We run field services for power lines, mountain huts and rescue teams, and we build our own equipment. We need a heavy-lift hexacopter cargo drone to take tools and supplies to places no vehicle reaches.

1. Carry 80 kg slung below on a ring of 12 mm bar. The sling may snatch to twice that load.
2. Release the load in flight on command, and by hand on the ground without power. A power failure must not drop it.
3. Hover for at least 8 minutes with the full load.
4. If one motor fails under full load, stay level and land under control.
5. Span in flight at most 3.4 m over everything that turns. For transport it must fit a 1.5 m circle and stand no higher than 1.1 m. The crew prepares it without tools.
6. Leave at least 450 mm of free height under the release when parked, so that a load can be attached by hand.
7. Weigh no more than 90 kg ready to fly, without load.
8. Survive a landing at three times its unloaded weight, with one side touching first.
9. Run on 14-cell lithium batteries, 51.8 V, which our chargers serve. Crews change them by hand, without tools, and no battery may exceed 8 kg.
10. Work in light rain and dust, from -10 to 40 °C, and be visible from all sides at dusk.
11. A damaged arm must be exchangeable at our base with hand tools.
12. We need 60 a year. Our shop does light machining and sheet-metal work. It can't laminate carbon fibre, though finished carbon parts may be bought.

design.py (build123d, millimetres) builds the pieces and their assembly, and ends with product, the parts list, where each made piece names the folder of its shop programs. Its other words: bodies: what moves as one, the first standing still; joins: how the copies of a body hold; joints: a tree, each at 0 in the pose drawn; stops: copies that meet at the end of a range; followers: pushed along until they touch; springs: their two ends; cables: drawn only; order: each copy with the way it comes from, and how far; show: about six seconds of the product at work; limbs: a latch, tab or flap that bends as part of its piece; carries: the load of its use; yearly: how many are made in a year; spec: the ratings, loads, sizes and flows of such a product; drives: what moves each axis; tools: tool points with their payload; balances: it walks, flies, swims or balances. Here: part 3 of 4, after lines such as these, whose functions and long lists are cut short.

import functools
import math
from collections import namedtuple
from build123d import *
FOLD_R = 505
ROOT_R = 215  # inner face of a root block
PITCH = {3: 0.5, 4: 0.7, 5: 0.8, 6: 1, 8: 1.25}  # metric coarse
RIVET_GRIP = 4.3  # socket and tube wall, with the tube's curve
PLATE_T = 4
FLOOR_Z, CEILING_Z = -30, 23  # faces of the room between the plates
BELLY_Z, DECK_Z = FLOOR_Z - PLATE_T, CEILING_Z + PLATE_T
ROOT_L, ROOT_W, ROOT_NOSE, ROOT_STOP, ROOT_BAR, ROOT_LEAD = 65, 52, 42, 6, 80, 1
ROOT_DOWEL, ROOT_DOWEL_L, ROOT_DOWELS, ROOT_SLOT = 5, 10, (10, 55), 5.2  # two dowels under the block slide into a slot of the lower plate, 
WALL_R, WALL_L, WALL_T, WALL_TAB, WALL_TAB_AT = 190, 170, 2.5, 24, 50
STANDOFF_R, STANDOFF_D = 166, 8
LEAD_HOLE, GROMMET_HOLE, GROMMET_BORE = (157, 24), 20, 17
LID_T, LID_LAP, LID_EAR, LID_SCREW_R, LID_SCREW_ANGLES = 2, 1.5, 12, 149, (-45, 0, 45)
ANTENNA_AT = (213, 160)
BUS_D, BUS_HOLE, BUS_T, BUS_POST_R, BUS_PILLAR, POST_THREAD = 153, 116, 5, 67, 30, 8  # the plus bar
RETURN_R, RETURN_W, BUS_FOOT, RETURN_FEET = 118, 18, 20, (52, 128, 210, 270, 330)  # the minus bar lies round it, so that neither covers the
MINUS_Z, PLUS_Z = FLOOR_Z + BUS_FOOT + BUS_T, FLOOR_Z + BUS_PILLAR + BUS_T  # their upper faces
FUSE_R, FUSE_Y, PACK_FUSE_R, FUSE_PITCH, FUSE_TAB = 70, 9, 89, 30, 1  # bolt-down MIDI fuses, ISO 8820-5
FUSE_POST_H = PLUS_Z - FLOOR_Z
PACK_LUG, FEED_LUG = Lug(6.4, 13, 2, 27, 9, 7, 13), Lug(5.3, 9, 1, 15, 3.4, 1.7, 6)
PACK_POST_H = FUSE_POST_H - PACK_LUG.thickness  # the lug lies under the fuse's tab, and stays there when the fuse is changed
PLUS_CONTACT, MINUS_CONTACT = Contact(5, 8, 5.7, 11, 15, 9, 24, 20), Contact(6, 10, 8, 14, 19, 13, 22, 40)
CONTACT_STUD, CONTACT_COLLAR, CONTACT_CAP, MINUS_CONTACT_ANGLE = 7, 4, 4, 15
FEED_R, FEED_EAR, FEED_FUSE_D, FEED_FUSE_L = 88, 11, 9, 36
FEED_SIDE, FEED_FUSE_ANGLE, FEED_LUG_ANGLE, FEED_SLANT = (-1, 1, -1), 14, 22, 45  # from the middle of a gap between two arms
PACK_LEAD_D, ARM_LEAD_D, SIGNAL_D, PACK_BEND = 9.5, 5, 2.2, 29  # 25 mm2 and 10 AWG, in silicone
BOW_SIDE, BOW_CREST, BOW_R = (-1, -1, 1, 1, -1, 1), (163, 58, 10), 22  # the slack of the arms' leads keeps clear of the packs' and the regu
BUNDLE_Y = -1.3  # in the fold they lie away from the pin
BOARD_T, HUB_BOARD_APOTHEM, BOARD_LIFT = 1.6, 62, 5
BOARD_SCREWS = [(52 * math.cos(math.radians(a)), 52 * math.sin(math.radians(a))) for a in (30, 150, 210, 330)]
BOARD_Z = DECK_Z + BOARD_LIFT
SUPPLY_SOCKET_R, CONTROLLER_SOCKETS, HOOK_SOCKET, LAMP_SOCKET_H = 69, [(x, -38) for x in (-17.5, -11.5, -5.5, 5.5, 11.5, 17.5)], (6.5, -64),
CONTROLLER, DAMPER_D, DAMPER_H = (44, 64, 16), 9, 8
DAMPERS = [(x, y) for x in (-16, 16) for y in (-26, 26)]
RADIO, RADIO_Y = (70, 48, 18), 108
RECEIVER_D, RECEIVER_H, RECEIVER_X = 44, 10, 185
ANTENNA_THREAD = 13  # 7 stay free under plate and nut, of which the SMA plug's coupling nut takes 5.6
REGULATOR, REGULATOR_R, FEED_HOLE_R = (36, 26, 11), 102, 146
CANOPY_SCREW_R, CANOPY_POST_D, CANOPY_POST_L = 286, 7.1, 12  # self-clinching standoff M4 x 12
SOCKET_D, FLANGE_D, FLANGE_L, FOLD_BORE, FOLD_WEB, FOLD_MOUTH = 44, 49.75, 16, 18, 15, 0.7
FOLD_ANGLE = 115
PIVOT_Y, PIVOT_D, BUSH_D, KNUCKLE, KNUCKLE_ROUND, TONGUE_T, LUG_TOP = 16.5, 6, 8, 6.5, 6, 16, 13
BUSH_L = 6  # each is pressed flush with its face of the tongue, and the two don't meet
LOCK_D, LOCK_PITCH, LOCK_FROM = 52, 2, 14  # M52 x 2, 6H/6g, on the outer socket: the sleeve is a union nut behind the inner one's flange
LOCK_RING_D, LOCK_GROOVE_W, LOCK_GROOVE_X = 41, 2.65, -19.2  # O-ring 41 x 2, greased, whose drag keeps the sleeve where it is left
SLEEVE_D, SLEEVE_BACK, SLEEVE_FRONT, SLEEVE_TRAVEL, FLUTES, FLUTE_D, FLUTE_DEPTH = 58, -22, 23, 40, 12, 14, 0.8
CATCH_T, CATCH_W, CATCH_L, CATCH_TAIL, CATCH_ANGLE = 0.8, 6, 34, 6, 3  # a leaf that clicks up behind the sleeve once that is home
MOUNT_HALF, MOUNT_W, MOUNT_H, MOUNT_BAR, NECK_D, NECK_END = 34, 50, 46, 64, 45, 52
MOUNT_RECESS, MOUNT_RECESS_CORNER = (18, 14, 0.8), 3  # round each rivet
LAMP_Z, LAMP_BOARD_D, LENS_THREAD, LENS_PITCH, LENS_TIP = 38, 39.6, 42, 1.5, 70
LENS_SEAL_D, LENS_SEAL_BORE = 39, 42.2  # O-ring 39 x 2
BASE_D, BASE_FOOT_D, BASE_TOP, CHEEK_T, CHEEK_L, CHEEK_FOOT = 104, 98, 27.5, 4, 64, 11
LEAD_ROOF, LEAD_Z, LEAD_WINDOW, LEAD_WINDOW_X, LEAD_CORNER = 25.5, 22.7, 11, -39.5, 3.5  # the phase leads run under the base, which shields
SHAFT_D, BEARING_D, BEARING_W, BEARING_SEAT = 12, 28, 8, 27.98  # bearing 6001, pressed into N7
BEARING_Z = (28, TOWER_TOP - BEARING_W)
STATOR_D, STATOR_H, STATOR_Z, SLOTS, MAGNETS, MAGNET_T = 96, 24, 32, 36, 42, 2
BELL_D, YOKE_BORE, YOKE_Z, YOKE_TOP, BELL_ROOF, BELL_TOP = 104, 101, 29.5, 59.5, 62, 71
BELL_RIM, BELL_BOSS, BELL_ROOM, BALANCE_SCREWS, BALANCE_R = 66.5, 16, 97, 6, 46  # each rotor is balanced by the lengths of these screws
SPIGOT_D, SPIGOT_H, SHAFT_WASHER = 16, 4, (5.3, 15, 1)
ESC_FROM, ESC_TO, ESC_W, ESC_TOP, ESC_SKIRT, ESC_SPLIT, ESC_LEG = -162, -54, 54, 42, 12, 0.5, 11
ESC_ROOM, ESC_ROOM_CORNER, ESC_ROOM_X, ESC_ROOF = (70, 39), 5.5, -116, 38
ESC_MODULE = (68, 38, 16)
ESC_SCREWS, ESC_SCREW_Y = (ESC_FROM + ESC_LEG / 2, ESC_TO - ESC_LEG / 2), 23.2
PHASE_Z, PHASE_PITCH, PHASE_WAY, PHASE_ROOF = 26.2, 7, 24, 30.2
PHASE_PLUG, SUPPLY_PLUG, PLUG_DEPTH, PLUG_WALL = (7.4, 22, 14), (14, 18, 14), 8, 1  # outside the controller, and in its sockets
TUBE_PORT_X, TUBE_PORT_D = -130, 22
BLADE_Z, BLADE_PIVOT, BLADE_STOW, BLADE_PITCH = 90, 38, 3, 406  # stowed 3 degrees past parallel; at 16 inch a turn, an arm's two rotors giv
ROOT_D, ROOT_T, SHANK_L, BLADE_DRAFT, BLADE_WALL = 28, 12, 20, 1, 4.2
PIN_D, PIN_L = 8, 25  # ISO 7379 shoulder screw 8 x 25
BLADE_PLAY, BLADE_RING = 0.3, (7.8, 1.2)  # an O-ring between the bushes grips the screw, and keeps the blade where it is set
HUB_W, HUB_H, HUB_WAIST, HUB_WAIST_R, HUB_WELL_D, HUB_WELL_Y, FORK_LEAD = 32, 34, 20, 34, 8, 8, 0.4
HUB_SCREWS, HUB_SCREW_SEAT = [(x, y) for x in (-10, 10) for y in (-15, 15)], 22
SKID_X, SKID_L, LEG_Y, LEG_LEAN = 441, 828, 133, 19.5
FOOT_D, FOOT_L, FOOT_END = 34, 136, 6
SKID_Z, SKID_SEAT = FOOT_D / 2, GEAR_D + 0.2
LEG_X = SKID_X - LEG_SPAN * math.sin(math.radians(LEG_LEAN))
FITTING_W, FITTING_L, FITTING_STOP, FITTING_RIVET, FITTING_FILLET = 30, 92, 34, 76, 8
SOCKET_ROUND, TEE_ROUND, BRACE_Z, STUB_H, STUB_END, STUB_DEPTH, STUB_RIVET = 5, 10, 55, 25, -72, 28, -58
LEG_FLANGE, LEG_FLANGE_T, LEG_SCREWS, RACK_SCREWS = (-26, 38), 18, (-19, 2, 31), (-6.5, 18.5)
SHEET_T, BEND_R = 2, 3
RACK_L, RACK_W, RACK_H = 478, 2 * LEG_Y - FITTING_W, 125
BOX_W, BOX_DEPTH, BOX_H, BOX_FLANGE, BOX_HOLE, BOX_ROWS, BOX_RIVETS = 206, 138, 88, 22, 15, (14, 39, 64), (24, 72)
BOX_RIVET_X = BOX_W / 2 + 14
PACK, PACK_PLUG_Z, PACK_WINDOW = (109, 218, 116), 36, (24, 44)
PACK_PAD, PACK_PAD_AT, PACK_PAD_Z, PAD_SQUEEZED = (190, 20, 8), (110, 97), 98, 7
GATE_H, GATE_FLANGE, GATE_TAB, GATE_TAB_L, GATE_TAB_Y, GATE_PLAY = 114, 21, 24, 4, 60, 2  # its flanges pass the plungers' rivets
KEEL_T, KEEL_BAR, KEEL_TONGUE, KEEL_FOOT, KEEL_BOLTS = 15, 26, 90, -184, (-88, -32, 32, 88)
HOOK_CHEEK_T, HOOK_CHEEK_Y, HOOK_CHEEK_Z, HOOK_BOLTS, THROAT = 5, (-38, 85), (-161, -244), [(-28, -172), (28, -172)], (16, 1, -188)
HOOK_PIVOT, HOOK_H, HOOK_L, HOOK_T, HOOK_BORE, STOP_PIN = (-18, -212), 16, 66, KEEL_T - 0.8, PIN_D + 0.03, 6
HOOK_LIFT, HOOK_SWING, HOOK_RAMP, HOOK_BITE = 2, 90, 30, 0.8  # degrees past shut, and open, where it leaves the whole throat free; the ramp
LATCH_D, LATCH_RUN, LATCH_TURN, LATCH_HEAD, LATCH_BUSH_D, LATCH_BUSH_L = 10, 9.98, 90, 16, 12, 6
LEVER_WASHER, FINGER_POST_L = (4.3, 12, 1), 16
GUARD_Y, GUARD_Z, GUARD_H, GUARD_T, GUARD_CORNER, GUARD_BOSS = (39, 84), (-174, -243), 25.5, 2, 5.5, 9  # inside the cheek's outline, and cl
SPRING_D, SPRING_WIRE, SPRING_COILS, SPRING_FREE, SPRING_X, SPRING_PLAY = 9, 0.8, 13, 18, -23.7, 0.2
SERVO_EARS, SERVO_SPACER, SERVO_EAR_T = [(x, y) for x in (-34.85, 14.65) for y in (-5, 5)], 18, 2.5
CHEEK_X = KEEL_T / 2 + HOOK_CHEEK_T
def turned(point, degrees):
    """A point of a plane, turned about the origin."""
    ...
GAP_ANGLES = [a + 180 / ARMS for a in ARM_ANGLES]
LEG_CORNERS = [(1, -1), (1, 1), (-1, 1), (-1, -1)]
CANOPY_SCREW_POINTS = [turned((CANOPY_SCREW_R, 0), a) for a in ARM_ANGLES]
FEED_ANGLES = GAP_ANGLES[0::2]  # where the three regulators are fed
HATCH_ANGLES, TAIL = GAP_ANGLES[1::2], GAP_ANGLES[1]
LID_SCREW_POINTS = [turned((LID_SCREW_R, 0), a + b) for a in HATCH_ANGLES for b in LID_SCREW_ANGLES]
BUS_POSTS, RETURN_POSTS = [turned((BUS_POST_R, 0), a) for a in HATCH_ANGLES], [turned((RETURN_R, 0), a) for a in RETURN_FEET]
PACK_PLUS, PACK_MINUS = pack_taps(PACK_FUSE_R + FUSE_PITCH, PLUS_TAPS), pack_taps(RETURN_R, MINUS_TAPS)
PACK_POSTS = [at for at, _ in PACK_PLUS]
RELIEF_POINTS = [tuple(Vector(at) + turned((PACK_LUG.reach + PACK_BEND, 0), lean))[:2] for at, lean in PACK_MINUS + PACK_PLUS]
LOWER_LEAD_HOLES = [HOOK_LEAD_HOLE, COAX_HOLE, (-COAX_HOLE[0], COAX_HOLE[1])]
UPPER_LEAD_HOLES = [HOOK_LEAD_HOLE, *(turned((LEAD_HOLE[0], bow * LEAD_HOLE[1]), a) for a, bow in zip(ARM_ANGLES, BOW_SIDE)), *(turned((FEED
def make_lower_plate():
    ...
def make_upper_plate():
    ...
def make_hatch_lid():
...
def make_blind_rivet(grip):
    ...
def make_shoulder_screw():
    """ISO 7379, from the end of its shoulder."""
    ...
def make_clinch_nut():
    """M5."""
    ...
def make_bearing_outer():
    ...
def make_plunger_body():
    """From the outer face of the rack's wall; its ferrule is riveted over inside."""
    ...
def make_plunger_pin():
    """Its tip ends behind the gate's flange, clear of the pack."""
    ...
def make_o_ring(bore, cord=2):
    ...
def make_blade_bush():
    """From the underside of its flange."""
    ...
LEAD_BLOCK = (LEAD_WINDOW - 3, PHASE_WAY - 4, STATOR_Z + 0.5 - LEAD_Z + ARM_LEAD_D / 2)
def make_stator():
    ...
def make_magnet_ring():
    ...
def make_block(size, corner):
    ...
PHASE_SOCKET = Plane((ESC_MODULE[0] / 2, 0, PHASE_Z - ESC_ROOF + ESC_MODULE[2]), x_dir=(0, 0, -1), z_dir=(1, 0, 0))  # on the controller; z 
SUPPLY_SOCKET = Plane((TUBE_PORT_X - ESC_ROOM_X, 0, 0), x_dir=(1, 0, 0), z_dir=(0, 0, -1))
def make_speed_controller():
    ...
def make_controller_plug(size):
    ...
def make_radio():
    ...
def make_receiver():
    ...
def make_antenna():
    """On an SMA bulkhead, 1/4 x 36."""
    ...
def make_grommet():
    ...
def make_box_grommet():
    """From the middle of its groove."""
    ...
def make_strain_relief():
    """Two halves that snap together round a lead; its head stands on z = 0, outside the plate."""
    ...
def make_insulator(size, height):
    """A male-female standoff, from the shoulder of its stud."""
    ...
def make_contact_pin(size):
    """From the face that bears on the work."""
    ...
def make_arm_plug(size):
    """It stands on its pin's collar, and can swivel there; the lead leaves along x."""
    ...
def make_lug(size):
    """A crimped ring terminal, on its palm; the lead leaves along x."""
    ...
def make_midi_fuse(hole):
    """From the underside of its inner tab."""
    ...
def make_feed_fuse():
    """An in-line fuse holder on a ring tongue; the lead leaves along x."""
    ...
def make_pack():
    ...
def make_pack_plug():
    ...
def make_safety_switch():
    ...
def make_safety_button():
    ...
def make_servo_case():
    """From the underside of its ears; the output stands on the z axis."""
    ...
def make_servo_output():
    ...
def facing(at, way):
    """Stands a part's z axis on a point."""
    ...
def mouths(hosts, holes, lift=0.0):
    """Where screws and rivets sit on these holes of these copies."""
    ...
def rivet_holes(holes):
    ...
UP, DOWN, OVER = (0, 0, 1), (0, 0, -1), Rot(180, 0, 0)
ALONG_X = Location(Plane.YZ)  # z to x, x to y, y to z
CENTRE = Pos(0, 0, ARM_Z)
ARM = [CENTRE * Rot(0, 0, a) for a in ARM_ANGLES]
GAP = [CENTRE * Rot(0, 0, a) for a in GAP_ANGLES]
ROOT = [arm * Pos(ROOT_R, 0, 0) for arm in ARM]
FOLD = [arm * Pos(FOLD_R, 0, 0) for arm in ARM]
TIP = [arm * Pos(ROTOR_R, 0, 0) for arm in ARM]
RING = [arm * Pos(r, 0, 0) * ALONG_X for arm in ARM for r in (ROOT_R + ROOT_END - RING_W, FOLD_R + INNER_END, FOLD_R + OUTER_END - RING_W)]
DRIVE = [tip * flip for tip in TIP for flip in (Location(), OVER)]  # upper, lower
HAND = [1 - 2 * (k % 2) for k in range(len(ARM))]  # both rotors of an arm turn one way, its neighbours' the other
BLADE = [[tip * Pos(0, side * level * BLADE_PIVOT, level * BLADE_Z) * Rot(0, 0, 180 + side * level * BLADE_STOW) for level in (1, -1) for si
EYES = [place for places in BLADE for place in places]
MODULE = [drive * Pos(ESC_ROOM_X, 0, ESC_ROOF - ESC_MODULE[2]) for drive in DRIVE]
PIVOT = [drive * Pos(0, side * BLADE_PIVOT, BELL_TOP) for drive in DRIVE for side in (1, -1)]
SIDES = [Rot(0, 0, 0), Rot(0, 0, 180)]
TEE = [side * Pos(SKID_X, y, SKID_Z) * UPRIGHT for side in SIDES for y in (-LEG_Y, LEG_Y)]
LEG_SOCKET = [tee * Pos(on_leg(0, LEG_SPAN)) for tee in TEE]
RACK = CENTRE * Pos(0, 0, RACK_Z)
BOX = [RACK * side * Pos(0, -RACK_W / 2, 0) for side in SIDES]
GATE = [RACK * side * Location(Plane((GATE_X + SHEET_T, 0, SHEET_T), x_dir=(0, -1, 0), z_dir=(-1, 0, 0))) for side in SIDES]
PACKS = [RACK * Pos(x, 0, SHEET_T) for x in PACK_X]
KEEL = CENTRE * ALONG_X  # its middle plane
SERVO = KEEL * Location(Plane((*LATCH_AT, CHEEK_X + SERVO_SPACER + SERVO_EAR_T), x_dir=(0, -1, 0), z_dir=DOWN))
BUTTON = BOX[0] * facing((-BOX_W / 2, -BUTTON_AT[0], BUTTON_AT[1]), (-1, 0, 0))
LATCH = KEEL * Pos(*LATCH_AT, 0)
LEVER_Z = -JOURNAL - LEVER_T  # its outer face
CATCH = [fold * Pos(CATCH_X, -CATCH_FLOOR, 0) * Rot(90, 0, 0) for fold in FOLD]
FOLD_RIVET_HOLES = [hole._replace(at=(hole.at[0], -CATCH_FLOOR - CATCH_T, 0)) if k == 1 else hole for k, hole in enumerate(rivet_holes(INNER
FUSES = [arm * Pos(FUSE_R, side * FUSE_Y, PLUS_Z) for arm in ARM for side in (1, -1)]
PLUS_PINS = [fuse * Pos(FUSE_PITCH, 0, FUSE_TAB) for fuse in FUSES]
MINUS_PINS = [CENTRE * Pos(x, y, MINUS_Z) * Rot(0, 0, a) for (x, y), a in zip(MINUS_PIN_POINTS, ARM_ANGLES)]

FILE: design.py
PLUS_PLUGS = [pin * Pos(0, 0, CONTACT_COLLAR) * Rot(0, 0, BOW_SIDE[n // 2] * PLUS_CONTACT.slant) for n, pin in enumerate(PLUS_PINS)]
MINUS_PLUGS = [pin * Pos(0, 0, CONTACT_COLLAR) * Rot(0, 0, bow * MINUS_CONTACT.slant) for pin, bow in zip(MINUS_PINS, BOW_SIDE)]
FEED_FUSES = [CENTRE * Rot(0, 0, a) * Pos(FEED_R, 0, PLUS_Z) for a in FEED_FUSE_ANGLES]
FEED_LUGS = [CENTRE * Pos(*turned((RETURN_R, 0), a), MINUS_Z) * Rot(0, 0, gap - side * FEED_SLANT) for a, gap, side in zip(FEED_LUG_ANGLES, FEED_ANGLES, FEED_SIDE)]
PACK_FUSES = [CENTRE * Rot(0, 0, math.degrees(math.atan2(y, x))) * Pos(PACK_FUSE_R, 0, PLUS_Z) for x, y in PACK_POSTS]
PACK_LUGS = [CENTRE * Pos(*at, z) * Rot(0, 0, lean) for z, taps in ((MINUS_Z, PACK_MINUS), (FLOOR_Z + PACK_POST_H, PACK_PLUS)) for at, lean in taps]
BOX_GROMMETS = [RACK * Pos(side * (BOX_W - SHEET_T) / 2, RACK_W / 2 + depth, z) * ALONG_X for side in (-1, 1) for depth, z in BOX_LEAD_HOLES]
PLUNGERS = mouths(GATE, GATE_HOLES, SHEET_T + GATE_PLAY / 2)
ANTENNAS = [CENTRE * Pos(side * ANTENNA_AT[0], ANTENNA_AT[1], FLOOR_Z) for side in (1, -1)]
GROMMETS = [CENTRE * Pos(x, y, z) for z, holes in ((FLOOR_Z, LOWER_LEAD_HOLES), (DECK_Z, UPPER_LEAD_HOLES)) for x, y in holes]
PACK_PADS = [CENTRE * Pos(sx * PACK_PAD_AT[0], sy * PACK_PAD_AT[1], BELLY_Z - PACK_PAD[2]) for sx, sy in LEG_CORNERS]
PACK_PADS += [RACK * Pos(sx * PACK_PAD_AT[0], sy * KEEL_HALF, PACK_PAD_Z) * Rot(90 * sy, 0, 0) for sx, sy in LEG_CORNERS]
PACK_PADS += [gate * Pos(0, GATE_H / 2, SHEET_T) for gate in GATE]
CONTROLLER_Z = BOARD_Z + BOARD_T + DAMPER_H

# Screws and rivets: what they are, and where each sits. Screws in metal that have no locking nut get threadlocker
FASTENERS = {
    "Root screw": ("ISO7380 M6x12", mouths(ROOT, ROOT_THREADS, PLATE_T)),
    "Root dowel": ("ISO2338 5x10", mouths(ROOT, ROOT_DOWEL_HOLES, -ROOT_DOWEL_IN)),
    "Root rivet": ("blind rivet 4 x 12, dome, aluminium, grip 6.5 to 8.5", mouths(ROOT, rivet_holes(ROOT_HOLES))),
    "Ring screw": ("ISO4762 M3x16", mouths(RING, RING_HOLES[:1])),

    "Fold rivet": ("blind rivet 4 x 8, dome, aluminium, grip 3 to 5", mouths(FOLD, FOLD_RIVET_HOLES)),
    "Mount rivet": ("blind rivet 4 x 12, dome, aluminium, grip 6.5 to 8.5", mouths(TIP, rivet_holes(MOUNT_HOLES))),
    "Base screw": ("ISO7380 M4x10", mouths(DRIVE, BASE_HOLES)),
    "Shaft screw": ("ISO7380 M5x10", [drive * facing((0, 0, BEARING_Z[0] - SHAFT_WASHER[2]), DOWN) for drive in DRIVE]),
    "Balance screw": ("ISO7380 M3x5", mouths(DRIVE, BALANCE_HOLES)),
    "Housing screw": ("ISO4762 M3x20", [drive * Pos(x, ESC_SCREW_Y, ESC_SKIRT) for drive in DRIVE for x in ESC_SCREWS]),
    "Hub screw": ("ISO4762 M4x30", [drive * Pos(x, y, BELL_TOP + HUB_SCREW_SEAT) for drive in DRIVE for x, y in HUB_SCREWS]),
    "Blade screw": ("shoulder screw 8 x 25, M6, ISO 7379, 12.9", [pivot * Pos(0, 0, HUB_H - PIN_L) for pivot in PIVOT]),
    "Standoff screw": ("ISO7380 M4x10", mouths([gap * Pos(STANDOFF_R, 0, FLOOR_Z) for gap in GAP], STANDOFF_HOLES, PLATE_T)),
    "Canopy post": ("STANDOFF M4x12", [CENTRE * Pos(x, y, CEILING_Z) for x, y in CANOPY_SCREW_POINTS]),
    "Canopy screw": ("ISO7380 M4x10", mouths([CENTRE], CANOPY_HOLES)),
    "Board screw": ("ISO7380 M3x10", [CENTRE * Pos(x, y, BOARD_Z + BOARD_T) for x, y in BOARD_SCREWS]),
    "Lid screw": ("ISO7380 M4x6", [CENTRE * Pos(x, y, DECK_Z + LID_T) for x, y in LID_SCREW_POINTS]),
    "Busbar screw": ("ISO7380 M4x10", [CENTRE * Pos(x, y, z) for z, posts in ((PLUS_Z, BUS_POSTS), (MINUS_Z, RETURN_POSTS)) for x, y in posts]),
    "Fuse screw": ("ISO7380 M5x6", [fuse * Pos(0, 0, FUSE_TAB) for fuse in FUSES + FEED_FUSES]),
    "Terminal screw": ("ISO7380 M5x6", [lug * Pos(0, 0, FEED_LUG.thickness) for lug in FEED_LUGS]),
    "Pack screw": ("ISO7380 M6x10", [lug * Pos(0, 0, PACK_LUG.thickness) for lug in PACK_LUGS[:4]] + [fuse * Pos(x, 0, FUSE_TAB) for fuse in PACK_FUSES for x in (0, FUSE_PITCH)]),
    "Leg screw": ("ISO7380 M5x12", mouths(LEG_SOCKET, LEG_SOCKET_HOLES[2:5], PLATE_T)),
    "Rack nut": ("CLINCH M5", [RACK * facing((sx * (LEG_X + x), sy * KEEL_HALF, RACK_H - LEG_FLANGE_T / 2), (0, -sy, 0)) for sx, sy in LEG_CORNERS for x in RACK_SCREWS]),
    "Rack screw": ("ISO4762 M5x35", [RACK * facing((sx * (LEG_X + x), sy * (LEG_Y + FITTING_W / 2), RACK_H - LEG_FLANGE_T / 2), (0, sy, 0)) for sx, sy in LEG_CORNERS for x in RACK_SCREWS]),
    "Keel screw": ("ISO7380 M5x10", mouths([KEEL * Pos(0, 0, -KEEL_T / 2)], KEEL_HOLES[4:6], SHEET_T)),
    "Keel bolt": ("ISO4762 M8x16", [CENTRE * Pos(0, y, FLOOR_Z) for y in KEEL_BOLTS]),
    "Gear rivet": ("blind rivet 4 x 8, dome, aluminium, grip 3 to 5", mouths(TEE, rivet_holes(TEE_HOLES)) + mouths(LEG_SOCKET, rivet_holes(LEG_SOCKET_HOLES))),
    "Box rivet": ("blind rivet 4 x 8, dome, aluminium, grip 3 to 5", [box * facing((side * BOX_RIVET_X, SHEET_T, z), (0, 1, 0)) for box in BOX for side in (1, -1) for z in BOX_RIVETS]),
    "Cheek bolt": ("ISO4762 M6x35", [KEEL * Pos(y, z, CHEEK_X) for y, z in HOOK_BOLTS]),
    "Hook screw": ("shoulder screw 8 x 25, M6, ISO 7379, 12.9", [KEEL * Pos(*HOOK_PIVOT, CHEEK_X - PIN_L)]),
    "Hook nut": ("ISO7040 M6", [KEEL * facing((y, z, -CHEEK_X - washer), DOWN) for (y, z), washer in zip(HOOK_BOLTS + [HOOK_PIVOT], (0, 0, 1.6))]),
    "Servo screw": ("ISO4762 M4x25", [SERVO * facing((x, y, 0), DOWN) for x, y in SERVO_EARS]),
    "Lever screw": ("ISO7380 M4x8", [LATCH * facing((0, 0, LEVER_Z - LEVER_WASHER[2]), DOWN)]),
    "Spring anchor": ("ISO4762 M4x20", [KEEL * facing(SPRING_POSTS[0] - (0, 0, SPRING_D / 2 + SPRING_PLAY), DOWN)]),
    "Spring post": ("ISO4762 M4x14", [KEEL * facing(SPRING_POSTS[1] - (0, 0, SPRING_D / 2 + SPRING_PLAY), DOWN)]),
    "Spring nut": ("ISO4035 M4", [KEEL * facing((post.X, post.Y, z), DOWN) for post, z in zip(SPRING_POSTS, (-CHEEK_X, LEVER_Z))]),
    "Finger post": ("ISO4762 M4x16", [LATCH * facing((*FINGER_POST, -JOURNAL - FINGER_POST_L), DOWN)]),
    "Finger nut": ("ISO4035 M4", [LATCH * facing((*FINGER_POST, LEVER_Z), DOWN)]),
    "Guard screw": ("ISO7380 M4x30", [KEEL * facing((y, z, -CHEEK_X - GUARD_H), DOWN) for y, z in GUARD_SCREW_POINTS]),
}


def seated(name, part):
    return [place * part for place in FASTENERS[name][1]]


def placed(places, part):
    return [place * part for place in places]


if __name__ == "__main__":
    assembly = Compound(children=[
        CENTRE * Pos(0, 0, BELLY_Z) * make_lower_plate(),  # Lower plate-1
        CENTRE * Pos(0, 0, CEILING_Z) * make_upper_plate(),  # Upper plate-1
        *placed([gap * Pos(WALL_R - WALL_T / 2, 0, (FLOOR_Z + CEILING_Z) / 2) * ALONG_X for gap in GAP], make_side_wall()),  # Side wall
        *placed([gap * Pos(STANDOFF_R, 0, FLOOR_Z) for gap in GAP], make_standoff()),  # Standoff
        *placed(ROOT, make_root_block()),  # Root block
        CENTRE * make_canopy(),  # Canopy-1
        *placed([arm * Pos(INNER_TUBE_R, 0, 0) for arm in ARM], make_inner_tube()),  # Inner tube
        *placed([arm * Pos(OUTER_TUBE_R, 0, 0) for arm in ARM], make_outer_tube()),  # Outer tube
        *placed(FOLD, make_inner_socket()),  # Inner socket
        *placed(FOLD, make_outer_socket()),  # Outer socket
        *placed([fold * ALONG_X for fold in FOLD], make_lock_sleeve()),  # Lock sleeve
        *placed([fold * Pos(0, PIVOT_Y, -LUG_TOP) for fold in FOLD], make_dowel(PIVOT_D, 2 * LUG_TOP)),  # Fold pin
        *placed([fold * Pos(0, PIVOT_Y, z) for fold in FOLD for z in (TONGUE_T / 2 - BUSH_L, -TONGUE_T / 2)], make_ring(PIVOT_D + 0.03, BUSH_D, BUSH_L)),  # Fold bush
        *placed(CATCH, make_sleeve_catch()),  # Sleeve catch
        *placed([fold * Pos(LOCK_GROOVE_X, 0, 0) * ALONG_X for fold in FOLD], make_o_ring(LOCK_RING_D)),  # Lock ring
        *placed(RING, make_clamp_ring()),  # Clamp ring
        *placed(TIP, make_motor_mount()),  # Motor mount
        *placed([tip * ALONG_X for tip in TIP], make_lamp_lens()),  # Lamp lens
        *placed([tip * Pos(LAMP_Z, 0, 0) * ALONG_X for tip in TIP], make_lamp_board()),  # Lamp board
        *placed([tip * Pos((LENS_THREAD_TO + NECK_END) / 2, 0, 0) * ALONG_X for tip in TIP], make_o_ring(LENS_SEAL_D)),  # Lens seal
        *placed(DRIVE, make_controller_housing()),  # Controller housing
        *placed(MODULE, make_speed_controller()),  # Speed controller
        *placed([module * Location(PHASE_SOCKET) for module in MODULE], make_controller_plug(PHASE_PLUG)),  # Phase plug
        *placed([module * Location(SUPPLY_SOCKET) for module in MODULE], make_controller_plug(SUPPLY_PLUG)),  # Supply plug
        *placed(DRIVE, make_motor_base()),  # Motor base
        *placed(DRIVE, make_stator()),  # Stator
        *placed(DRIVE, make_magnet_ring()),  # Magnet ring
        *placed(DRIVE, make_motor_bell()),  # Motor bell
        *placed(DRIVE, make_motor_shaft()),  # Motor shaft
        *placed([drive * Pos(0, 0, z) for drive in DRIVE for z in BEARING_Z], make_bearing_outer()),  # Bearing outer ring
        *placed([drive * Pos(0, 0, z) for drive in DRIVE for z in BEARING_Z], make_ring(SHAFT_D, 17.1, BEARING_W)),  # Bearing inner ring
        *placed([drive * Pos(0, 0, SPACER_Z) for drive in DRIVE], make_bearing_spacer()),  # Bearing spacer
        *placed([drive * Pos(0, 0, BEARING_Z[0] - SHAFT_WASHER[2]) for drive in DRIVE], make_ring(*SHAFT_WASHER)),  # Shaft washer
        *placed([drive * Pos(0, 0, BELL_TOP) for drive in DRIVE], make_propeller_hub()),  # Propeller hub
        *placed([place for places in BLADE[0::2] for place in places], make_ccw_blade()),  # CCW blade
        *placed([place for places in BLADE[1::2] for place in places], make_cw_blade()),  # CW blade
        *placed([eye * flip * Pos(0, 0, ROOT_T / 2) for eye in EYES for flip in (Location(), OVER)], make_blade_bush()),  # Blade bush
        *placed(EYES, make_o_ring(*BLADE_RING)),  # Blade ring
        *placed(LEG_SOCKET, make_leg_socket()),  # Leg socket
        *placed([tee * Location(Plane(on_leg(0, FITTING_STOP), x_dir=on_leg(0, 1), z_dir=on_leg(1, 0))) for tee in TEE], make_leg()),  # Leg
        *placed(TEE, make_skid_tee()),  # Skid tee
        *placed([tee * Location(Plane((0, 0, LEG_Y - SKID_L / 2), x_dir=UP, z_dir=on_leg(1, 0))) for tee in TEE[1::2]], make_skid()),  # Skid
        *placed([Pos(-BRACE_L / 2, y, SKID_Z + BRACE_Z) for y in (-LEG_Y, LEG_Y)], make_brace()),  # Brace
        *placed([side * facing((SKID_X, way * (SKID_L / 2 + FOOT_END - FOOT_L), SKID_Z), (0, way, 0)) for side in SIDES for way in (-1, 1)], make_foot()),  # Foot
        RACK * make_rack(),  # Rack-1
        *placed(BOX, make_box()),  # Box
        *placed(BOX_GROMMETS, make_box_grommet()),  # Box grommet
        *placed(GATE, make_gate()),  # Gate
        *placed(PLUNGERS, make_plunger_body()),  # Plunger body
        *placed(PLUNGERS, make_plunger_pin()),  # Plunger pin
        *placed(PACK_PADS, make_pack_pad()),  # Pack pad
        *placed(PACKS, make_pack()),  # Battery pack
        *placed([pack * Pos(0, PACK[1] / 2, PACK_PLUG_Z) for pack in PACKS], make_pack_plug()),  # Pack plug
        KEEL * Pos(0, 0, -KEEL_T / 2) * make_keel(),  # Keel-1
        *placed([KEEL * Pos(0, 0, z) for z in (KEEL_T / 2, -CHEEK_X)], make_hook_cheek()),  # Hook cheek
        KEEL * Pos(*HOOK_PIVOT, -HOOK_T / 2) * make_cargo_hook(),  # Cargo hook-1
        LATCH * make_latch_shaft(),  # Latch shaft-1
        *placed([LATCH * flip * Pos(0, 0, KEEL_T / 2) for flip in (Location(), OVER)], make_ring(LATCH_D + 0.03, LATCH_BUSH_D, LATCH_BUSH_L)),  # Latch bush
        LATCH * Pos(0, 0, DOG_Z) * make_latch_dog(),  # Latch dog-1
        LATCH * Pos(0, 0, LEVER_Z) * make_release_lever(),  # Release lever-1
        LATCH * facing((0, 0, LEVER_Z), DOWN) * make_ring(*LEVER_WASHER),  # Lever washer-1
        KEEL * Pos(0, 0, -CHEEK_X) * make_lever_guard(),  # Lever guard-1
        KEEL * facing(SPRING_ENDS[0], SPRING_WAY) * make_latch_spring(),  # Latch spring-1
        *placed([KEEL * Pos(y, z, -12) for y, z in STOP_PINS], make_dowel(STOP_PIN, 24)),  # Stop pin
        KEEL * facing((*HOOK_PIVOT, -CHEEK_X), DOWN) * make_ring(6.4, 12, 1.6),  # Hook washer-1
        SERVO * make_servo_case(),  # Servo case-1
        SERVO * make_servo_output(),  # Servo output-1
        *placed([SERVO * Pos(x, y, SERVO_EAR_T) for x, y in SERVO_EARS], make_ring(4.3, 8, SERVO_SPACER)),  # Servo spacer
        CENTRE * Pos(0, 0, PLUS_Z) * make_busbar(),  # Busbar-1
        CENTRE * Pos(0, 0, MINUS_Z) * make_return_bar(),  # Return bar-1
        *placed([CENTRE * Pos(x, y, FLOOR_Z) for x, y in RETURN_POSTS], make_insulator(4, BUS_FOOT)),  # Busbar foot
        *placed([CENTRE * Pos(x, y, FLOOR_Z) for x, y in BUS_POSTS], make_insulator(4, BUS_PILLAR)),  # Busbar pillar
        *placed(FUSES, make_midi_fuse(FEED_LUG.hole)),  # Branch fuse
        *placed([fuse * Pos(FUSE_PITCH, 0, -FUSE_POST_H) for fuse in FUSES], make_insulator(5, FUSE_POST_H)),  # Fuse post
        *placed(PACK_FUSES, make_midi_fuse(PACK_LUG.hole)),  # Pack fuse
        *placed([fuse * Pos(FUSE_PITCH, 0, -FUSE_POST_H) for fuse in PACK_FUSES], make_insulator(6, PACK_POST_H)),  # Pack post
        *placed(PLUS_PINS, make_contact_pin(PLUS_CONTACT)),  # Plus pin
        *placed(MINUS_PINS, make_contact_pin(MINUS_CONTACT)),  # Minus pin
        *placed(PLUS_PLUGS, make_arm_plug(PLUS_CONTACT)),  # Plus plug
        *placed(MINUS_PLUGS, make_arm_plug(MINUS_CONTACT)),  # Minus plug
        *placed(PACK_LUGS, make_lug(PACK_LUG)),  # Pack lug
        *placed(FEED_LUGS, make_lug(FEED_LUG)),  # Feed lug
        *placed(FEED_FUSES, make_feed_fuse()),  # Feed fuse
        *placed([CENTRE * Pos(x, y, BELLY_Z) * OVER for x, y in RELIEF_POINTS], make_strain_relief()),  # Strain relief
        *placed([CENTRE * Rot(0, 0, a) * Pos(0, 0, DECK_Z) for a in HATCH_ANGLES], make_hatch_lid()),  # Hatch lid
        *placed(GROMMETS, make_grommet()),  # Grommet
        CENTRE * Pos(0, 0, BOARD_Z) * make_hub_board(),  # Hub board-1
        *placed([CENTRE * Pos(x, y, DECK_Z) for x, y in BOARD_SCREWS], make_ring(3.2, 6, BOARD_LIFT)),  # Board spacer
        *placed([CENTRE * Pos(x, y, BOARD_Z + BOARD_T) for x, y in DAMPERS], make_ring(3, DAMPER_D, DAMPER_H)),  # Damper
        CENTRE * Pos(0, 0, CONTROLLER_Z) * make_block(CONTROLLER, 4),  # Flight controller-1
        CENTRE * Pos(0, RADIO_Y, DECK_Z + LID_T) * make_radio(),  # Radio-1
        *placed([arm * Pos(RECEIVER_X, 0, DECK_Z) for arm in ARM[0::3]], make_receiver()),  # Satellite receiver
        *placed([gap * Pos(REGULATOR_R, 0, DECK_Z) for gap in GAP[0::4]], make_block(REGULATOR, 2)),  # Avionics regulator
        GAP[2] * Pos(REGULATOR_R, 0, DECK_Z) * make_block(REGULATOR, 2),  # Servo regulator-1
        *placed(ANTENNAS, make_antenna()),  # Antenna
        *placed([antenna * Pos(0, 0, -PLATE_T - 2) for antenna in ANTENNAS], make_hexagon(8, 2, 6.35)),  # Antenna nut
        BUTTON * make_safety_switch(),  # Safety switch-1
        BUTTON * make_safety_button(),  # Safety button-1
        BUTTON * Pos(0, 0, -SHEET_T - 3) * make_hexagon(18, 3, 16),  # Button nut-1
        *seated("Root screw", make_button_screw(6, 12)),  # Root screw
        *seated("Root dowel", make_dowel(ROOT_DOWEL, ROOT_DOWEL_L)),  # Root dowel
        *seated("Root rivet", make_blind_rivet(RIVET_GRIP + (ROOT_W - SOCKET_D) / 2)),  # Root rivet
        *seated("Ring screw", make_cap_screw(3, 16)),  # Ring screw
        *seated("Fold rivet", make_blind_rivet(RIVET_GRIP)),  # Fold rivet
        *seated("Mount rivet", make_blind_rivet(RIVET_GRIP + (MOUNT_W - SOCKET_D) / 2 - MOUNT_RECESS[2])),  # Mount rivet
        *seated("Base screw", make_button_screw(4, 10)),  # Base screw
        *seated("Shaft screw", make_button_screw(5, 10)),  # Shaft screw
        *seated("Balance screw", make_button_screw(3, 5)),  # Balance screw
        *seated("Housing screw", make_cap_screw(3, 20)),  # Housing screw
        *seated("Hub screw", make_cap_screw(4, 30)),  # Hub screw
        *seated("Blade screw", make_shoulder_screw()),  # Blade screw
        *seated("Standoff screw", make_button_screw(4, 10)),  # Standoff screw
        *seated("Canopy post", make_ring(4, CANOPY_POST_D, CANOPY_POST_L)),  # Canopy post
        *seated("Canopy screw", make_button_screw(4, 10)),  # Canopy screw
        *seated("Board screw", make_button_screw(3, 10)),  # Board screw
        *seated("Lid screw", make_button_screw(4, 6)),  # Lid screw
        *seated("Busbar screw", make_button_screw(4, 10)),  # Busbar screw
        *seated("Fuse screw", make_button_screw(5, 6)),  # Fuse screw
        *seated("Terminal screw", make_button_screw(5, 6)),  # Terminal screw
        *seated("Pack screw", make_button_screw(6, 10)),  # Pack screw
        *seated("Leg screw", make_button_screw(5, 12)),  # Leg screw
        *seated("Rack nut", make_clinch_nut()),  # Rack nut
        *seated("Rack screw", make_cap_screw(5, 35)),  # Rack screw
        *seated("Keel screw", make_button_screw(5, 10)),  # Keel screw
        *seated("Keel bolt", make_cap_screw(8, 16)),  # Keel bolt
        *seated("Gear rivet", make_blind_rivet(RIVET_GRIP + 0.4)),  # Gear rivet
        *seated("Box rivet", make_blind_rivet(2 * SHEET_T)),  # Box rivet
        *seated("Cheek bolt", make_cap_screw(6, 35)),  # Cheek bolt
        *seated("Hook screw", make_shoulder_screw()),  # Hook screw
        *seated("Hook nut", make_lock_nut()),  # Hook nut
        *seated("Servo screw", make_cap_screw(4, 25)),  # Servo screw
        *seated("Lever screw", make_button_screw(4, 8)),  # Lever screw
        *seated("Spring anchor", make_cap_screw(4, 20)),  # Spring anchor
        *seated("Spring post", make_cap_screw(4, 14)),  # Spring post
        *seated("Spring nut", make_hexagon(7, 2, 4)),  # Spring nut
        *seated("Finger post", make_cap_screw(4, FINGER_POST_L)),  # Finger post
        *seated("Finger nut", make_hexagon(7, 2, 4)),  # Finger nut
        *seated("Guard screw", make_button_screw(4, 30)),  # Guard screw
    ])


# ================================================================ the product
def copy(piece, index=0):
    return f"{piece}-{index + 1}"


def copies(piece, count, host=0):
    """The names of a piece's copies on one host, which has `count` of them."""
    return [copy(piece, host * count + i) for i in range(count)]


def every(piece):
    return copies(piece, len(FASTENERS[piece][1]))


def spot(place, point=(0, 0, 0)):
    return [round(v, 3) for v in (place * Pos(*point)).position]


def heading(place, way=UP):
    return [round(v, 6) for v in ((place * Pos(*way)).position - place.position).normalized()]


def made(piece, material, finish, **more):
    return {piece: {"folder": piece.lower().replace(" ", "_"), "material": material, "finish": finish, **more}}


def bought(piece, name, material, finish, grams, **more):
    return {piece: {"bought": name, "material": material, "finish": finish, "grams": grams, **more}}


def thread(male, size, pitch, start, end, axis=UP):
    return {"male": male, "d": size, "pitch": pitch, "from": [start * v for v in axis], "to": [end * v for v in axis]}


BLACK, OUTWARD = "black anodised", (1, 0, 0)
AL, AL_STRONG, AL_SHEET = "aluminium 6061-T6", "aluminium 7075-T6", "aluminium 5052-H32"
MOTOR = "frameless brushless outrunner motor 9624, 36 slots, 42 poles, 100 rpm/V, 52 V, 76 A, 130 A peak"
BUTTON_NAME = "panel push button 16 mm, latching, raised, 3 A"
PLUNGER_NAME = "rivet-in spring plunger with rest position, pin 6 x 5, hole 8.3, sheet 2"
SERVO_NAME = "hobby servo standard 65 g, digital, 270 deg, 3.2 N m"
PIECES = {name: {"bought": kind} for name, (kind, _) in FASTENERS.items() if kind.startswith(("ISO", "CLINCH", "STANDOFF"))}

for entry in (
    made("Lower plate", AL, BLACK), made("Upper plate", AL, BLACK), made("Side wall", AL, BLACK), made("Standoff", AL, "red anodised"),
    made("Root block", AL, BLACK), made("Canopy", "ASA", "#c0141c plastic"), made("Busbar", "copper", "orange paint"), made("Hub board", "FR4", "green"),
    made("Inner tube", AL_STRONG, BLACK), made("Outer tube", AL_STRONG, BLACK), made("Inner socket", AL_STRONG, BLACK), made("Clamp ring", AL, BLACK),
    made("Outer socket", AL_STRONG, BLACK, threads=[thread(True, LOCK_D, LOCK_PITCH, LOCK_FROM, SLEEVE_FRONT + 1, OUTWARD)]),
    made("Lock sleeve", AL_STRONG, BLACK, threads=[thread(False, LOCK_D, LOCK_PITCH, SLEEVE_THREAD_TO, SLEEVE_FRONT)]),
    made("Motor mount", AL, BLACK, threads=[thread(False, LENS_THREAD, LENS_PITCH, LENS_THREAD_FROM, LENS_THREAD_TO, OUTWARD)]),
    made("Lamp lens", "PC", "clear", threads=[thread(True, LENS_THREAD, LENS_PITCH, LENS_THREAD_FROM, LENS_THREAD_TO)]),
    made("Lamp board", "FR4", "white"), made("Controller housing", AL, BLACK), made("Motor base", AL, BLACK), made("Motor bell", AL, BLACK),
    made("Motor shaft", "stainless steel 420", "stainless steel"), made("Bearing spacer", AL, "aluminium"), made("Propeller hub", AL_STRONG, BLACK),
    made("Leg socket", AL, BLACK), made("Skid tee", AL, BLACK), made("Leg", AL_STRONG, BLACK), made("Skid", AL_STRONG, BLACK), made("Brace", AL, BLACK), made("Foot", "rubber EPDM", "black rubber"),
    made("Rack", AL_SHEET, BLACK), made("Box", AL_SHEET, BLACK), made("Gate", AL_SHEET, BLACK), made("Pack pad", "foam", "black rubber"),
    made("Keel", AL, BLACK), made("Hook cheek", AL, BLACK), made("Cargo hook", AL_STRONG, BLACK), made("Latch shaft", "stainless steel 420", "stainless steel"),
    made("Latch dog", "stainless steel 303", "stainless steel"), made("Release lever", AL, "red anodised"), made("Latch spring", "stainless steel 304", "stainless steel"),
    made("Sleeve catch", "stainless spring steel 301", "stainless steel"),
    made("Return bar", "copper", "black paint"), made("Hatch lid", AL_SHEET, BLACK), made("Lever guard", "ASA", "black plastic"),
    *(bought(f"{hand} blade", f"folding propeller blade 36 x 16 inch, {hand}, carbon, from a balanced pair", "carbon fibre and epoxy", "#1f1c19 plastic", 105) for hand in ("CCW", "CW")),
    bought("Stator", MOTOR, "electrical steel and copper", "copper", 815),
    bought("Magnet ring", MOTOR, "steel and NdFeB", "black paint", 205),
    bought("Speed controller", "potted brushless speed controller module, 14 cells, 80 A, 150 A peak, with current and heat limit", "potted circuit board", "black plastic", 95),
    bought("Phase plug", "keyed motor plug, 3 poles, 4 mm contacts, 80 A, 150 A peak", "nylon and brass", "yellow plastic", 9),
    bought("Supply plug", "keyed power plug, 2 poles and 2 signal pins, 5 mm contacts, 100 A, 200 A peak", "nylon and brass", "yellow plastic", 11),
    bought("Battery pack", "semi-solid lithium battery pack, 14 cells, 51.8 V, 30 Ah, 150 A, 360 A peak, with protection board that reports its current, thermistor, 200 A slow fuse and pull strap", "lithium pouch cells in a case", "black plastic", 7000),
    bought("Pack plug", "keyed anti-spark battery plug, 2 poles and 2 data pins, 12 mm contacts, 250 A, 500 A peak", "nylon and brass", "black plastic", 66),
    bought("Branch fuse", "bolt-down MIDI fuse 80 A, 70 V, M5", "tinned copper in a nylon body", "white plastic", 4.5),
    bought("Pack fuse", "bolt-down MIDI fuse 200 A, 70 V, M6", "tinned copper in a nylon body", "white plastic", 4.5),
    bought("Feed fuse", "in-line fuse holder on a ring tongue M5, with fuse 5 A, 80 V", "nylon and brass", "black plastic", 4),
    bought("Pack lug", "bare ring terminal 25 mm2, M6", "copper", "tin", 7),
    *(bought(f"{pole} pin", f"screw-in contact pin {size.pin} mm, M{size.stud}, {amps} A", "copper", "silver", grams, threads=[thread(True, size.stud, PITCH[size.stud], 0, -CONTACT_STUD)])
      for pole, size, amps, grams in (("Plus", PLUS_CONTACT, 120, 5.6), ("Minus", MINUS_CONTACT, 200, 11))),
    bought("Plus plug", "latching right-angle power plug, 1 pole, for pin 5.7 mm, 120 A, 200 A peak", "nylon and copper", "red plastic", 9),
    bought("Minus plug", "latching right-angle power plug, 1 pole, for pin 8 mm, 200 A, 350 A peak", "nylon and copper", "black plastic", 17),
    bought("Feed lug", "bare ring terminal 1.5 mm2, M5", "copper", "tin", 0.9),
    bought("Flight controller", "flight controller with three inertial units, barometer, two supply inputs and 14 single outputs, 12 V 5 W", "aluminium case", "dark grey paint", 87),
    bought("Radio", "control and video radio with fan, 2.4 GHz, 12 V 10 W", "aluminium case", "black paint", 100),
    bought("Satellite receiver", "satellite receiver with antenna, for heading in pairs, 5 V 1 W", "ABS case", "black plastic", 25),
    bought("Avionics regulator", "potted step-down regulator with voltage sense, 60 V to 12 V, 5 A", "aluminium case", "black paint", 28),
    bought("Servo regulator", "potted step-down regulator, 60 V to 7.4 V, 5 A", "aluminium case", "black paint", 28),
    bought("Antenna", "stub antenna 2.4 GHz on a long SMA bulkhead, thread 13", "TPE and brass", "black plastic", 18, threads=[thread(True, 6.35, 0.706, 0, -ANTENNA_THREAD)]),
    bought("Antenna nut", "SMA bulkhead nut, 1/4-36", "brass", "brass", 0.5, threads=[thread(False, 6.35, 0.706, 0, 2)]),
    bought("Safety switch", BUTTON_NAME, "stainless steel 304", "blackened steel", 13.7, threads=[thread(True, 16, 1, 0, -15)]),
    bought("Safety button", BUTTON_NAME, "stainless steel 304", "blackened steel", 2.3),
    bought("Button nut", "panel nut M16 x 1", "nickel brass", "nickel", 2.4, threads=[thread(False, 16, 1, 0, 3)]),
    bought("Servo case", SERVO_NAME, "pa6, glass-filled", "black plastic", 63.8),
    bought("Servo output", SERVO_NAME, "brass", "brass", 1.2),
    bought("Damper", "silicone damping mount 9 x 8, self-adhesive", "silicone", "blue rubber", 0.6),
    bought("Grommet", "split nylon snap bushing, hole 20, bore 17, panel 4", "pa6", "black plastic", 0.9, flexible=True),
    bought("Box grommet", "silicone cable grommet, hole 15, bore 10, panel 2", "silicone", "black rubber", 1.4),
    bought("Strain relief", "nylon strain relief bushing for round cable 9.5, hole 16 x 14.2, panel 4", "pa6", "black plastic", 2.8),
    *(bought(piece, f"insulating standoff M{size} x {height}, male-female, with brass threads", "pa6, glass-filled", "black plastic", grams,
             threads=[thread(True, size, PITCH[size], 0, -PLATE_T), thread(False, size, PITCH[size], height, height - POST_THREAD)])
      for piece, size, height, grams in (("Busbar foot", 4, BUS_FOOT, 2.4), ("Busbar pillar", 4, BUS_PILLAR, 3.2), ("Fuse post", 5, FUSE_POST_H, 4.5), ("Pack post", 6, PACK_POST_H, 7))),
    bought("Board spacer", "round spacer M3 x 5, bore 3.2, outside 6, nylon", "pa6", "black plastic", 0.12),
    bought("Servo spacer", "aluminium round spacer M4 x 18, plain, outside 8", "aluminium", "aluminium", 1.7),
    *(bought(piece, f"{kind} composite bush {size}", "mild steel strip with sintered bronze and PTFE lining", "tin-plated steel", grams) for piece, kind, size, grams in (
        ("Fold bush", "wrapped", "6 x 8 x 6", 1), ("Latch bush", "wrapped", "10 x 12 x 6", 1.6), ("Blade bush", "flanged", "8 x 10 x 5.5, flange 15", 1.9))),
    bought("Shaft washer", "large or penny washer ISO7093 M5, 15 x 1, zinc steel", "steel", "zinc steel", 1.21),
    bought("Lever washer", "large or penny washer ISO7093 M4, 12 x 1, zinc steel", "steel", "zinc steel", 0.77),
    *(bought(piece, f"hardened dowel pin 6 m6 x {length}, steel, ISO 8734", "hardened steel, 60 HRC", "ground steel", round(0.222 * length, 2)) for piece, length in (("Fold pin", 26), ("Stop pin", 24))),
    *(bought(piece, FASTENERS[piece][0], "alloy steel 12.9", "zinc steel", 17, threads=[thread(True, 6, 1, -2.6, -11)]) for piece in ("Blade screw", "Hook screw")),
    bought("Plunger body", PLUNGER_NAME, "stainless steel 303", "blackened steel", 5.8, set=True),
    bought("Plunger pin", PLUNGER_NAME, "stainless steel 303", "blackened steel", 10.6),
    *(bought(piece, FASTENERS[piece][0], "aluminium AlMg3.5", "aluminium", 0.8, set=True) for piece in ("Root rivet", "Fold rivet", "Mount rivet", "Gear rivet", "Box rivet")),
    {piece: {"bought": FASTENERS[piece][0], "finish": "stainless steel"} for piece in ("Base screw", "Hub screw", "Balance screw")},
    {"Bearing outer ring": {"bought": "BEARING 6001"}, "Bearing inner ring": {"bought": "BEARING 6001"}, "Lens seal": {"bought": "ORING 39x2"},
     "Lock ring": {"bought": "ORING 41x2"}, "Blade ring": {"bought": "ORING 7.8x1.2"}, "Hook washer": {"bought": "ISO7089 M6"}},
):
    PIECES.update(entry)

BODIES, JOINS, JOINTS, LIMBS, STOPS, DRIVES, CABLES, ORDER = {"frame": ["Lower plate-1"]}, [], [], [], [], [], [], []
UNLOCKED = -360 * SLEEVE_TRAVEL / LOCK_PITCH
SPREAD = 90 + BLADE_STOW


def join(how, first, *others):
    JOINS.extend([first, other, how] for other in others)


def put(names, place=CENTRE, way=UP, travel=30):
    return {"put": [names] if isinstance(names, str) else list(names), "from": heading(place, way), "travel": travel}


def driven_in(piece, names, travel=20):
    """Steps that put screws or rivets in along their own axes; those that point one way share a step."""
    ways = {}
    for name in names:
        ways.setdefault(tuple(v + 0 for v in heading(FASTENERS[piece][1][int(name.rpartition("-")[2]) - 1])), []).append(name)
    return [{"put": some, "from": list(way), "travel": travel} for way, some in ways.items()]


def group(name, first, *steps):
    ORDER.append({"group": name, "steps": [{"put": [first]}, *steps]})
    return "@" + name


def cable(diameter, colour, *legs):
    """Each leg: a body, the place that its points are given in, and (point, direction) pairs."""
    CABLES.append({"d": diameter, "finish": f"{colour} rubber", "through": [[body, spot(place, at), heading(place, way)] for body, place, points in legs for at, way in points]})


def beside(route, left, up=0):
    """A lead that runs beside a route of (point, direction) pairs."""
    return [(Vector(at) + Vector(-way[1], way[0], 0).normalized() * left + (0, 0, up), way) for at, way in route]


def swerve(start, end):
    """Two (point, direction) pairs, and between them the one where the arcs of an S meet."""
    a, leaving, b, arriving = map(Vector, (*start, *end))
    chord, mean = (b - a).normalized(), leaving.normalized() + arriving.normalized()
    return [start, ((a + b) / 2, chord * 2 * chord.dot(mean) - mean), end]


def lead_end(frame, place, x, y, z):
    """Where a lead leaves a lug or plug along x, as seen from a frame."""
    local = frame.inverse() * place
    return (spot(local, (x, y, z)), heading(local, OUTWARD))


def from_lug(frame, place, size):
    return lead_end(frame, place, size.reach, 0, size.tube / 2 + 0.1)


def from_plug(frame, place, size, y=0):
    return lead_end(frame, place, size.reach, y, (size.length + CONTACT_CAP) / 2)


def add_motor(n, name, arm):
    """One drive: base and stator on the arm, bell and shaft on two bearings."""
    place, base, bell, shaft, stator, ring = DRIVE[n], *(copy(piece, n) for piece in ("Motor base", "Motor bell", "Motor shaft", "Stator", "Magnet ring"))
    outer, inner, weights = copies("Bearing outer ring", 2, n), copies("Bearing inner ring", 2, n), copies("Balance screw", BALANCE_SCREWS, n)
    spacer, washer, screw = (copy(piece, n) for piece in ("Bearing spacer", "Shaft washer", "Shaft screw"))
    BODIES[arm] += [base, stator, *outer, *copies("Base screw", 6, n)]
    BODIES[name] = [bell, shaft, ring, *inner, spacer, washer, screw, *weights]
    join("glue", base, stator)
    join("press", base, *outer)  # with retaining compound, since the base runs warm
    join("glue", bell, ring)
    join("press", bell, shaft)  # likewise; its head lies between bell and hub
    JOINTS.append({"name": name, "type": "hinge", "on": arm, "moves": name, "at": spot(place, (0, 0, STATOR_Z)), "axis": [0, 0, HAND[n // 2]]})
    DRIVES.append({"joint": name, "by": [stator, ring], "rated": 7.2, "peak": 12, "speed": 4000 * 6})
    for y in (-PHASE_PITCH, 0, PHASE_PITCH):
        cable(ARM_LEAD_D, "black", (arm, place, [((x, y, z), OUTWARD) for x, z in (
            (ESC_ROOM_X + ESC_MODULE[0] / 2 + PHASE_PLUG[2], PHASE_Z), (-BASE_D / 2 + 1, LEAD_Z), (LEAD_WINDOW_X - LEAD_BLOCK[0] / 2, LEAD_Z))]))
    rotor = group(f"bell {n + 1}", bell, put(shaft, place, UP, 50), put(ring, place, DOWN), put(weights, place))
    return group(f"motor {n + 1}", base, put([outer[0], inner[0]], place, DOWN), put(spacer, place), put([outer[1], inner[1]], place),
                 put(stator, place, UP, 40), put(rotor, place, UP, 45), put(washer, place, DOWN), put(screw, place, DOWN))


def add_propeller(n, rotor):
    """A hub with two blades, which stow against its web."""
    k, place, hub, screws = n // 2, DRIVE[n], copy("Propeller hub", n), copies("Blade screw", 2, n)
    BODIES[rotor] += [hub, *screws, *copies("Hub screw", 4, n)]
    steps = []
    for j, side in enumerate((1, -1)):
        name, blade = f"{rotor} blade {'AB'[j]}", copy("CCW blade" if HAND[k] > 0 else "CW blade", 4 * (k // 2) + 2 * (n % 2) + j)
        ring, bushes = copy("Blade ring", 2 * n + j), copies("Blade bush", 2, 2 * n + j)
        BODIES[name] = [blade, ring, *bushes]
        join("press", blade, *bushes, ring)
        JOINTS.append({"name": name, "type": "hinge", "on": rotor, "moves": name, "at": spot(place, (0, side * BLADE_PIVOT, BLADE_Z)), "axis": heading(place, (0, 0, -side)),
                       "range": [0, 2 * SPREAD], "holds_by": [ring, screws[j]]})
        STOPS.extend({"joint": name, "at": end, "between": [blade, hub]} for end in (0, 2 * SPREAD))
        steps.append(put(group(name, blade, put(bushes[1], way=DOWN), put(ring), put(bushes[0])), place, (0, side, 0), 90))
    return group(f"propeller {n + 1}", hub, *steps, put(screws, place, UP, 40))


def add_arm_cables(k, arm):
    """Two power pairs, two signal leads and the lamp's feed, inside the tubes, with plugs at both ends. A bow in the centre frame gives the 40 that the fold takes, and a silicone band draws it back."""
    bow, pair = BOW_SIDE[k], ARM_LEAD_D / 2 + 0.1
    crest = Vector(BOW_CREST[0], bow * BOW_CREST[1], BOW_CREST[2])
    rising = (crest + (-BOW_R, -bow * BOW_R, 4), (0, bow, 0))
    inner = [(crest + (BOW_R, -bow * BOW_R, -4), (0, -bow, -0.2)), ((crest.X + BOW_R, bow * BOW_R, 3), (0, -bow, -0.2)), ((crest.X + 2 * BOW_R, 0, 0), OUTWARD),
             ((ROOT_R, 0, 0), OUTWARD), ((FOLD_R - 20, BUNDLE_Y, 0), OUTWARD)]
    outer = [((FOLD_R + 20, BUNDLE_Y, 0), OUTWARD)]

    def run(start, y, z, end):
        twist = [((TUBE_PORT_X - before, *turned((y, z), angle)), OUTWARD) for before, angle in ((220, 45), (70, 90))]
        return ("frame", ARM[k], start + beside(inner, y, z)), (arm, ARM[k], beside(outer, y, z)), (arm, TIP[k], [*twist, (end, OUTWARD)])

    plug_x, plug_z = TUBE_PORT_X - SUPPLY_PLUG[0] / 2, ESC_ROOF - ESC_MODULE[2] - SUPPLY_PLUG[2] + pair
    for n, side in zip((2 * k, 2 * k + 1), (1, -1)):
        for pole, colour, start, over in ((1, "red", from_plug(ARM[k], PLUS_PLUGS[n], PLUS_CONTACT), [rising]), (-1, "black", from_plug(ARM[k], MINUS_PLUGS[k], MINUS_CONTACT, side * pair), [])):
            cable(ARM_LEAD_D, colour, *run([start, *beside([*over, (crest, OUTWARD)], side * pair, pole * pair)], side * pair, pole * pair, (plug_x, -pole * pair, side * plug_z)))
    hole, across = Vector(LEAD_HOLE[0], bow * LEAD_HOLE[1], DECK_Z - 2), (0, bow, 0)
    down = [((HUB_BOARD_APOTHEM - 2, 0, BOARD_Z + 4), OUTWARD), ((hole.X - 10, 0, BOARD_Z + 4), OUTWARD), ((hole.X, 10 * bow, BOARD_Z + 4), across), (hole, (0, bow, -1.7)),
            (hole + (0, 14 * bow, -9), across), (hole + (14, 28 * bow, -9), (1, 0, -0.1))]
    for side in (1, 0, -1):
        y, end = side * (SIGNAL_D + 0.2), (plug_x, -5, side * (plug_z + 4)) if side else (LAMP_Z - LAMP_SOCKET_H + 2, 0, 0)
        cable(SIGNAL_D, "white", *run(beside(down, y), y, 2 * pair + SIGNAL_D / 2, end))
    post = Vector(turned((STANDOFF_R, 0), bow * GAP_ANGLES[0]))
    way = (post - crest).normalized()
    cable(3, "blue", ("frame", ARM[k], [(crest + way * 2 * pair, way), (post - way * STANDOFF_D / 2, way)]))


def add_arm(k):
    arm, lock, fold, place = f"arm {k + 1}", f"lock {k + 1}", f"fold {k + 1}", ARM[k]
    block, inner_tube, inner, sleeve, catch, pin, outer, drag, outer_tube, mount, board, lens, seal = (copy(piece, k) for piece in (
        "Root block", "Inner tube", "Inner socket", "Lock sleeve", "Sleeve catch", "Fold pin", "Outer socket", "Lock ring", "Outer tube", "Motor mount", "Lamp board", "Lamp lens", "Lens seal"))
    rings, pinch, rivets, tip_rivets = copies("Clamp ring", 3, k), copies("Ring screw", 3, k), copies("Fold rivet", 8, k), copies("Mount rivet", 4, k)
    housings, controllers, bushes = copies("Controller housing", 2, k), copies("Speed controller", 2, k), copies("Fold bush", 2, k)
    dowels, root_rivets, phase_plugs, supply_plugs = copies("Root dowel", 2, k), copies("Root rivet", 2, k), copies("Phase plug", 2, k), copies("Supply plug", 2, k)
    BODIES[lock] = [sleeve]
    BODIES[arm] = [outer, *bushes, outer_tube, mount, board, lens, seal, rings[2], pinch[2], *rivets[4:], *tip_rivets, *housings, *controllers, *phase_plugs, *supply_plugs, *copies("Housing screw", 4, k)]
    join("glue", inner_tube, block, inner)
    join("glue", outer_tube, outer, mount)
    for socket, some in ((block, root_rivets), (inner, rivets[:4]), (catch, rivets[1:2]), (outer, rivets[4:]), (mount, tip_rivets)):
        join("stake", socket, *some)  # every rivet is a blind one, pulled by its mandrel
    join("press", block, *dowels)
    join("glue", pin, inner)  # retaining compound, which leaves no stress in the lugs
    join("press", outer, *bushes)
    join("clamp", outer_tube, *housings)
    for ring, socket in zip(rings, (block, inner, outer)):
        join("clamp", ring, socket)
    following = (k + 1) % len(ARM) + 1  # an arm folds behind the next, which goes first
    LIMBS.append({"name": f"catch {k + 1}", "of": catch, "box": [[0, -CATCH_W, -1], [CATCH_L + 1, CATCH_W, CATCH_W]], "at": spot(CATCH[k]), "axis": heading(CATCH[k], (0, 1, 0)), "range": [0, CATCH_ANGLE]})
    unlocked = {name: value for n in (k + 1, following) for name, value in ((f"catch {n}", CATCH_ANGLE), (f"lock {n}", UNLOCKED))}
    JOINTS.append({"name": lock, "type": "screw", "on": "frame", "moves": lock, "at": spot(FOLD[k]), "axis": heading(place, OUTWARD), "pitch": LOCK_PITCH, "range": [UNLOCKED, 0],
                   "comes_out": True, "after": {f"catch {k + 1}": CATCH_ANGLE}, "holds_by": [drag, sleeve]})
    JOINTS.append({"name": fold, "type": "hinge", "on": "frame", "moves": arm, "at": spot(FOLD[k], (0, PIVOT_Y, 0)), "axis": [0, 0, 1], "range": [0, FOLD_ANGLE],
                   "after": {**unlocked, f"fold {following}": 90}, "holds_by": [sleeve, outer]})
    STOPS.append({"joint": lock, "at": 0, "between": [sleeve, inner]})
    STOPS.extend({"joint": fold, "at": end, "between": [outer, inner]} for end in (0, FOLD_ANGLE))
    add_arm_cables(k, arm)

    inward, drives = (-1, 0, 0), []
    for n, level, housing, controller, phase, supply in zip((2 * k, 2 * k + 1), ("upper", "lower"), housings, controllers, phase_plugs, supply_plugs):
        rotor = f"{level} rotor {k + 1}"
        join("glue", housing, controller)
        join("press", controller, phase, supply)  # plugged in
        plugged = group(f"controller {n + 1}", housing, put(controller, DRIVE[n], DOWN, 45), put(phase, DRIVE[n], OUTWARD, 45), put(supply, DRIVE[n], DOWN))
        drives.append(put([plugged, add_motor(n, rotor, arm)], DRIVE[n], UP, 40))
        PROPELLERS.append(add_propeller(n, rotor))
    lamp = group(f"lamp {k + 1}", lens, put(seal, place, inward))
    return group(
        arm, outer, put(bushes[0], travel=25), put(bushes[1], way=DOWN, travel=25), put(inner, place, inward), put(pin), put(drag, place, inward, 100), put(sleeve, place, inward, 135),
        put(rings[1], place, inward), put(rings[2], place, OUTWARD), put(inner_tube, place, inward, 80), put(outer_tube, place, OUTWARD, 80),
        put(group(f"root {k + 1}", block, *driven_in("Root dowel", dowels), put(rings[0], place, OUTWARD)), place, inward, 115),
        *driven_in("Root rivet", root_rivets), *driven_in("Ring screw", pinch), put(catch, CATCH[k]), *driven_in("Fold rivet", rivets),
        put(mount, place, OUTWARD, 80), *driven_in("Mount rivet", tip_rivets), put(board, place, OUTWARD), put(lamp, place, OUTWARD),
        *drives, *driven_in("Housing screw", copies("Housing screw", 4, k), 50), *driven_in("Base screw", copies("Base screw", 12, k)))


PROPELLERS = []
BUILT_ARMS = [add_arm(k) for k in range(len(ARM))]

# Cargo release: the servo's dog, or the lever under its guard, turns the half-round latch, and the hook drops under its load.
# Pushed shut by hand, the hook's tip turns the latch aside, and the spring snaps it back under the tip.
BODIES.update({"servo": ["Servo output-1", "Latch dog-1"], "latch": ["Latch shaft-1", "Release lever-1", "Lever washer-1", "Lever screw-1", "Spring post-1", "Spring nut-2", "Finger post-1", "Finger nut-1"],
               "hook": ["Cargo hook-1"]})
JOINTS.extend({"name": name, "type": "hinge", "on": "frame", "moves": name, "at": spot(LATCH), "axis": [-1, 0, 0], "range": [0, LATCH_TURN]} for name in ("servo", "latch"))
JOINTS.append({"name": "hook", "type": "hinge", "on": "frame", "moves": "hook", "at": spot(KEEL, (*HOOK_PIVOT, 0)), "axis": [-1, 0, 0], "range": [-HOOK_LIFT, HOOK_SWING],
               "after": {"servo": LATCH_TURN}, "holds_by": ["Latch shaft-1", "Cargo hook-1"]})
STOPS.extend({"joint": "hook", "at": end, "between": ["Cargo hook-1", pin]} for end, pin in zip((-HOOK_LIFT, HOOK_SWING), copies("Stop pin", 2)))
DRIVES.append({"joint": "servo", "by": ["Servo case-1", "Servo output-1"], "rated": 1.1, "peak": 3.2, "speed": 460})
BODIES["button"] = ["Safety button-1"]
JOINTS.append({"name": "button", "type": "slide", "on": "frame", "moves": "button", "at": spot(BUTTON), "axis": heading(BUTTON, DOWN), "range": [0, 2.5]})
for k in range(2):
    join("glue", copy("Stop pin", k), *copies("Hook cheek", 2))
    join("press", copy("Latch bush", k), copy("Hook cheek", k))
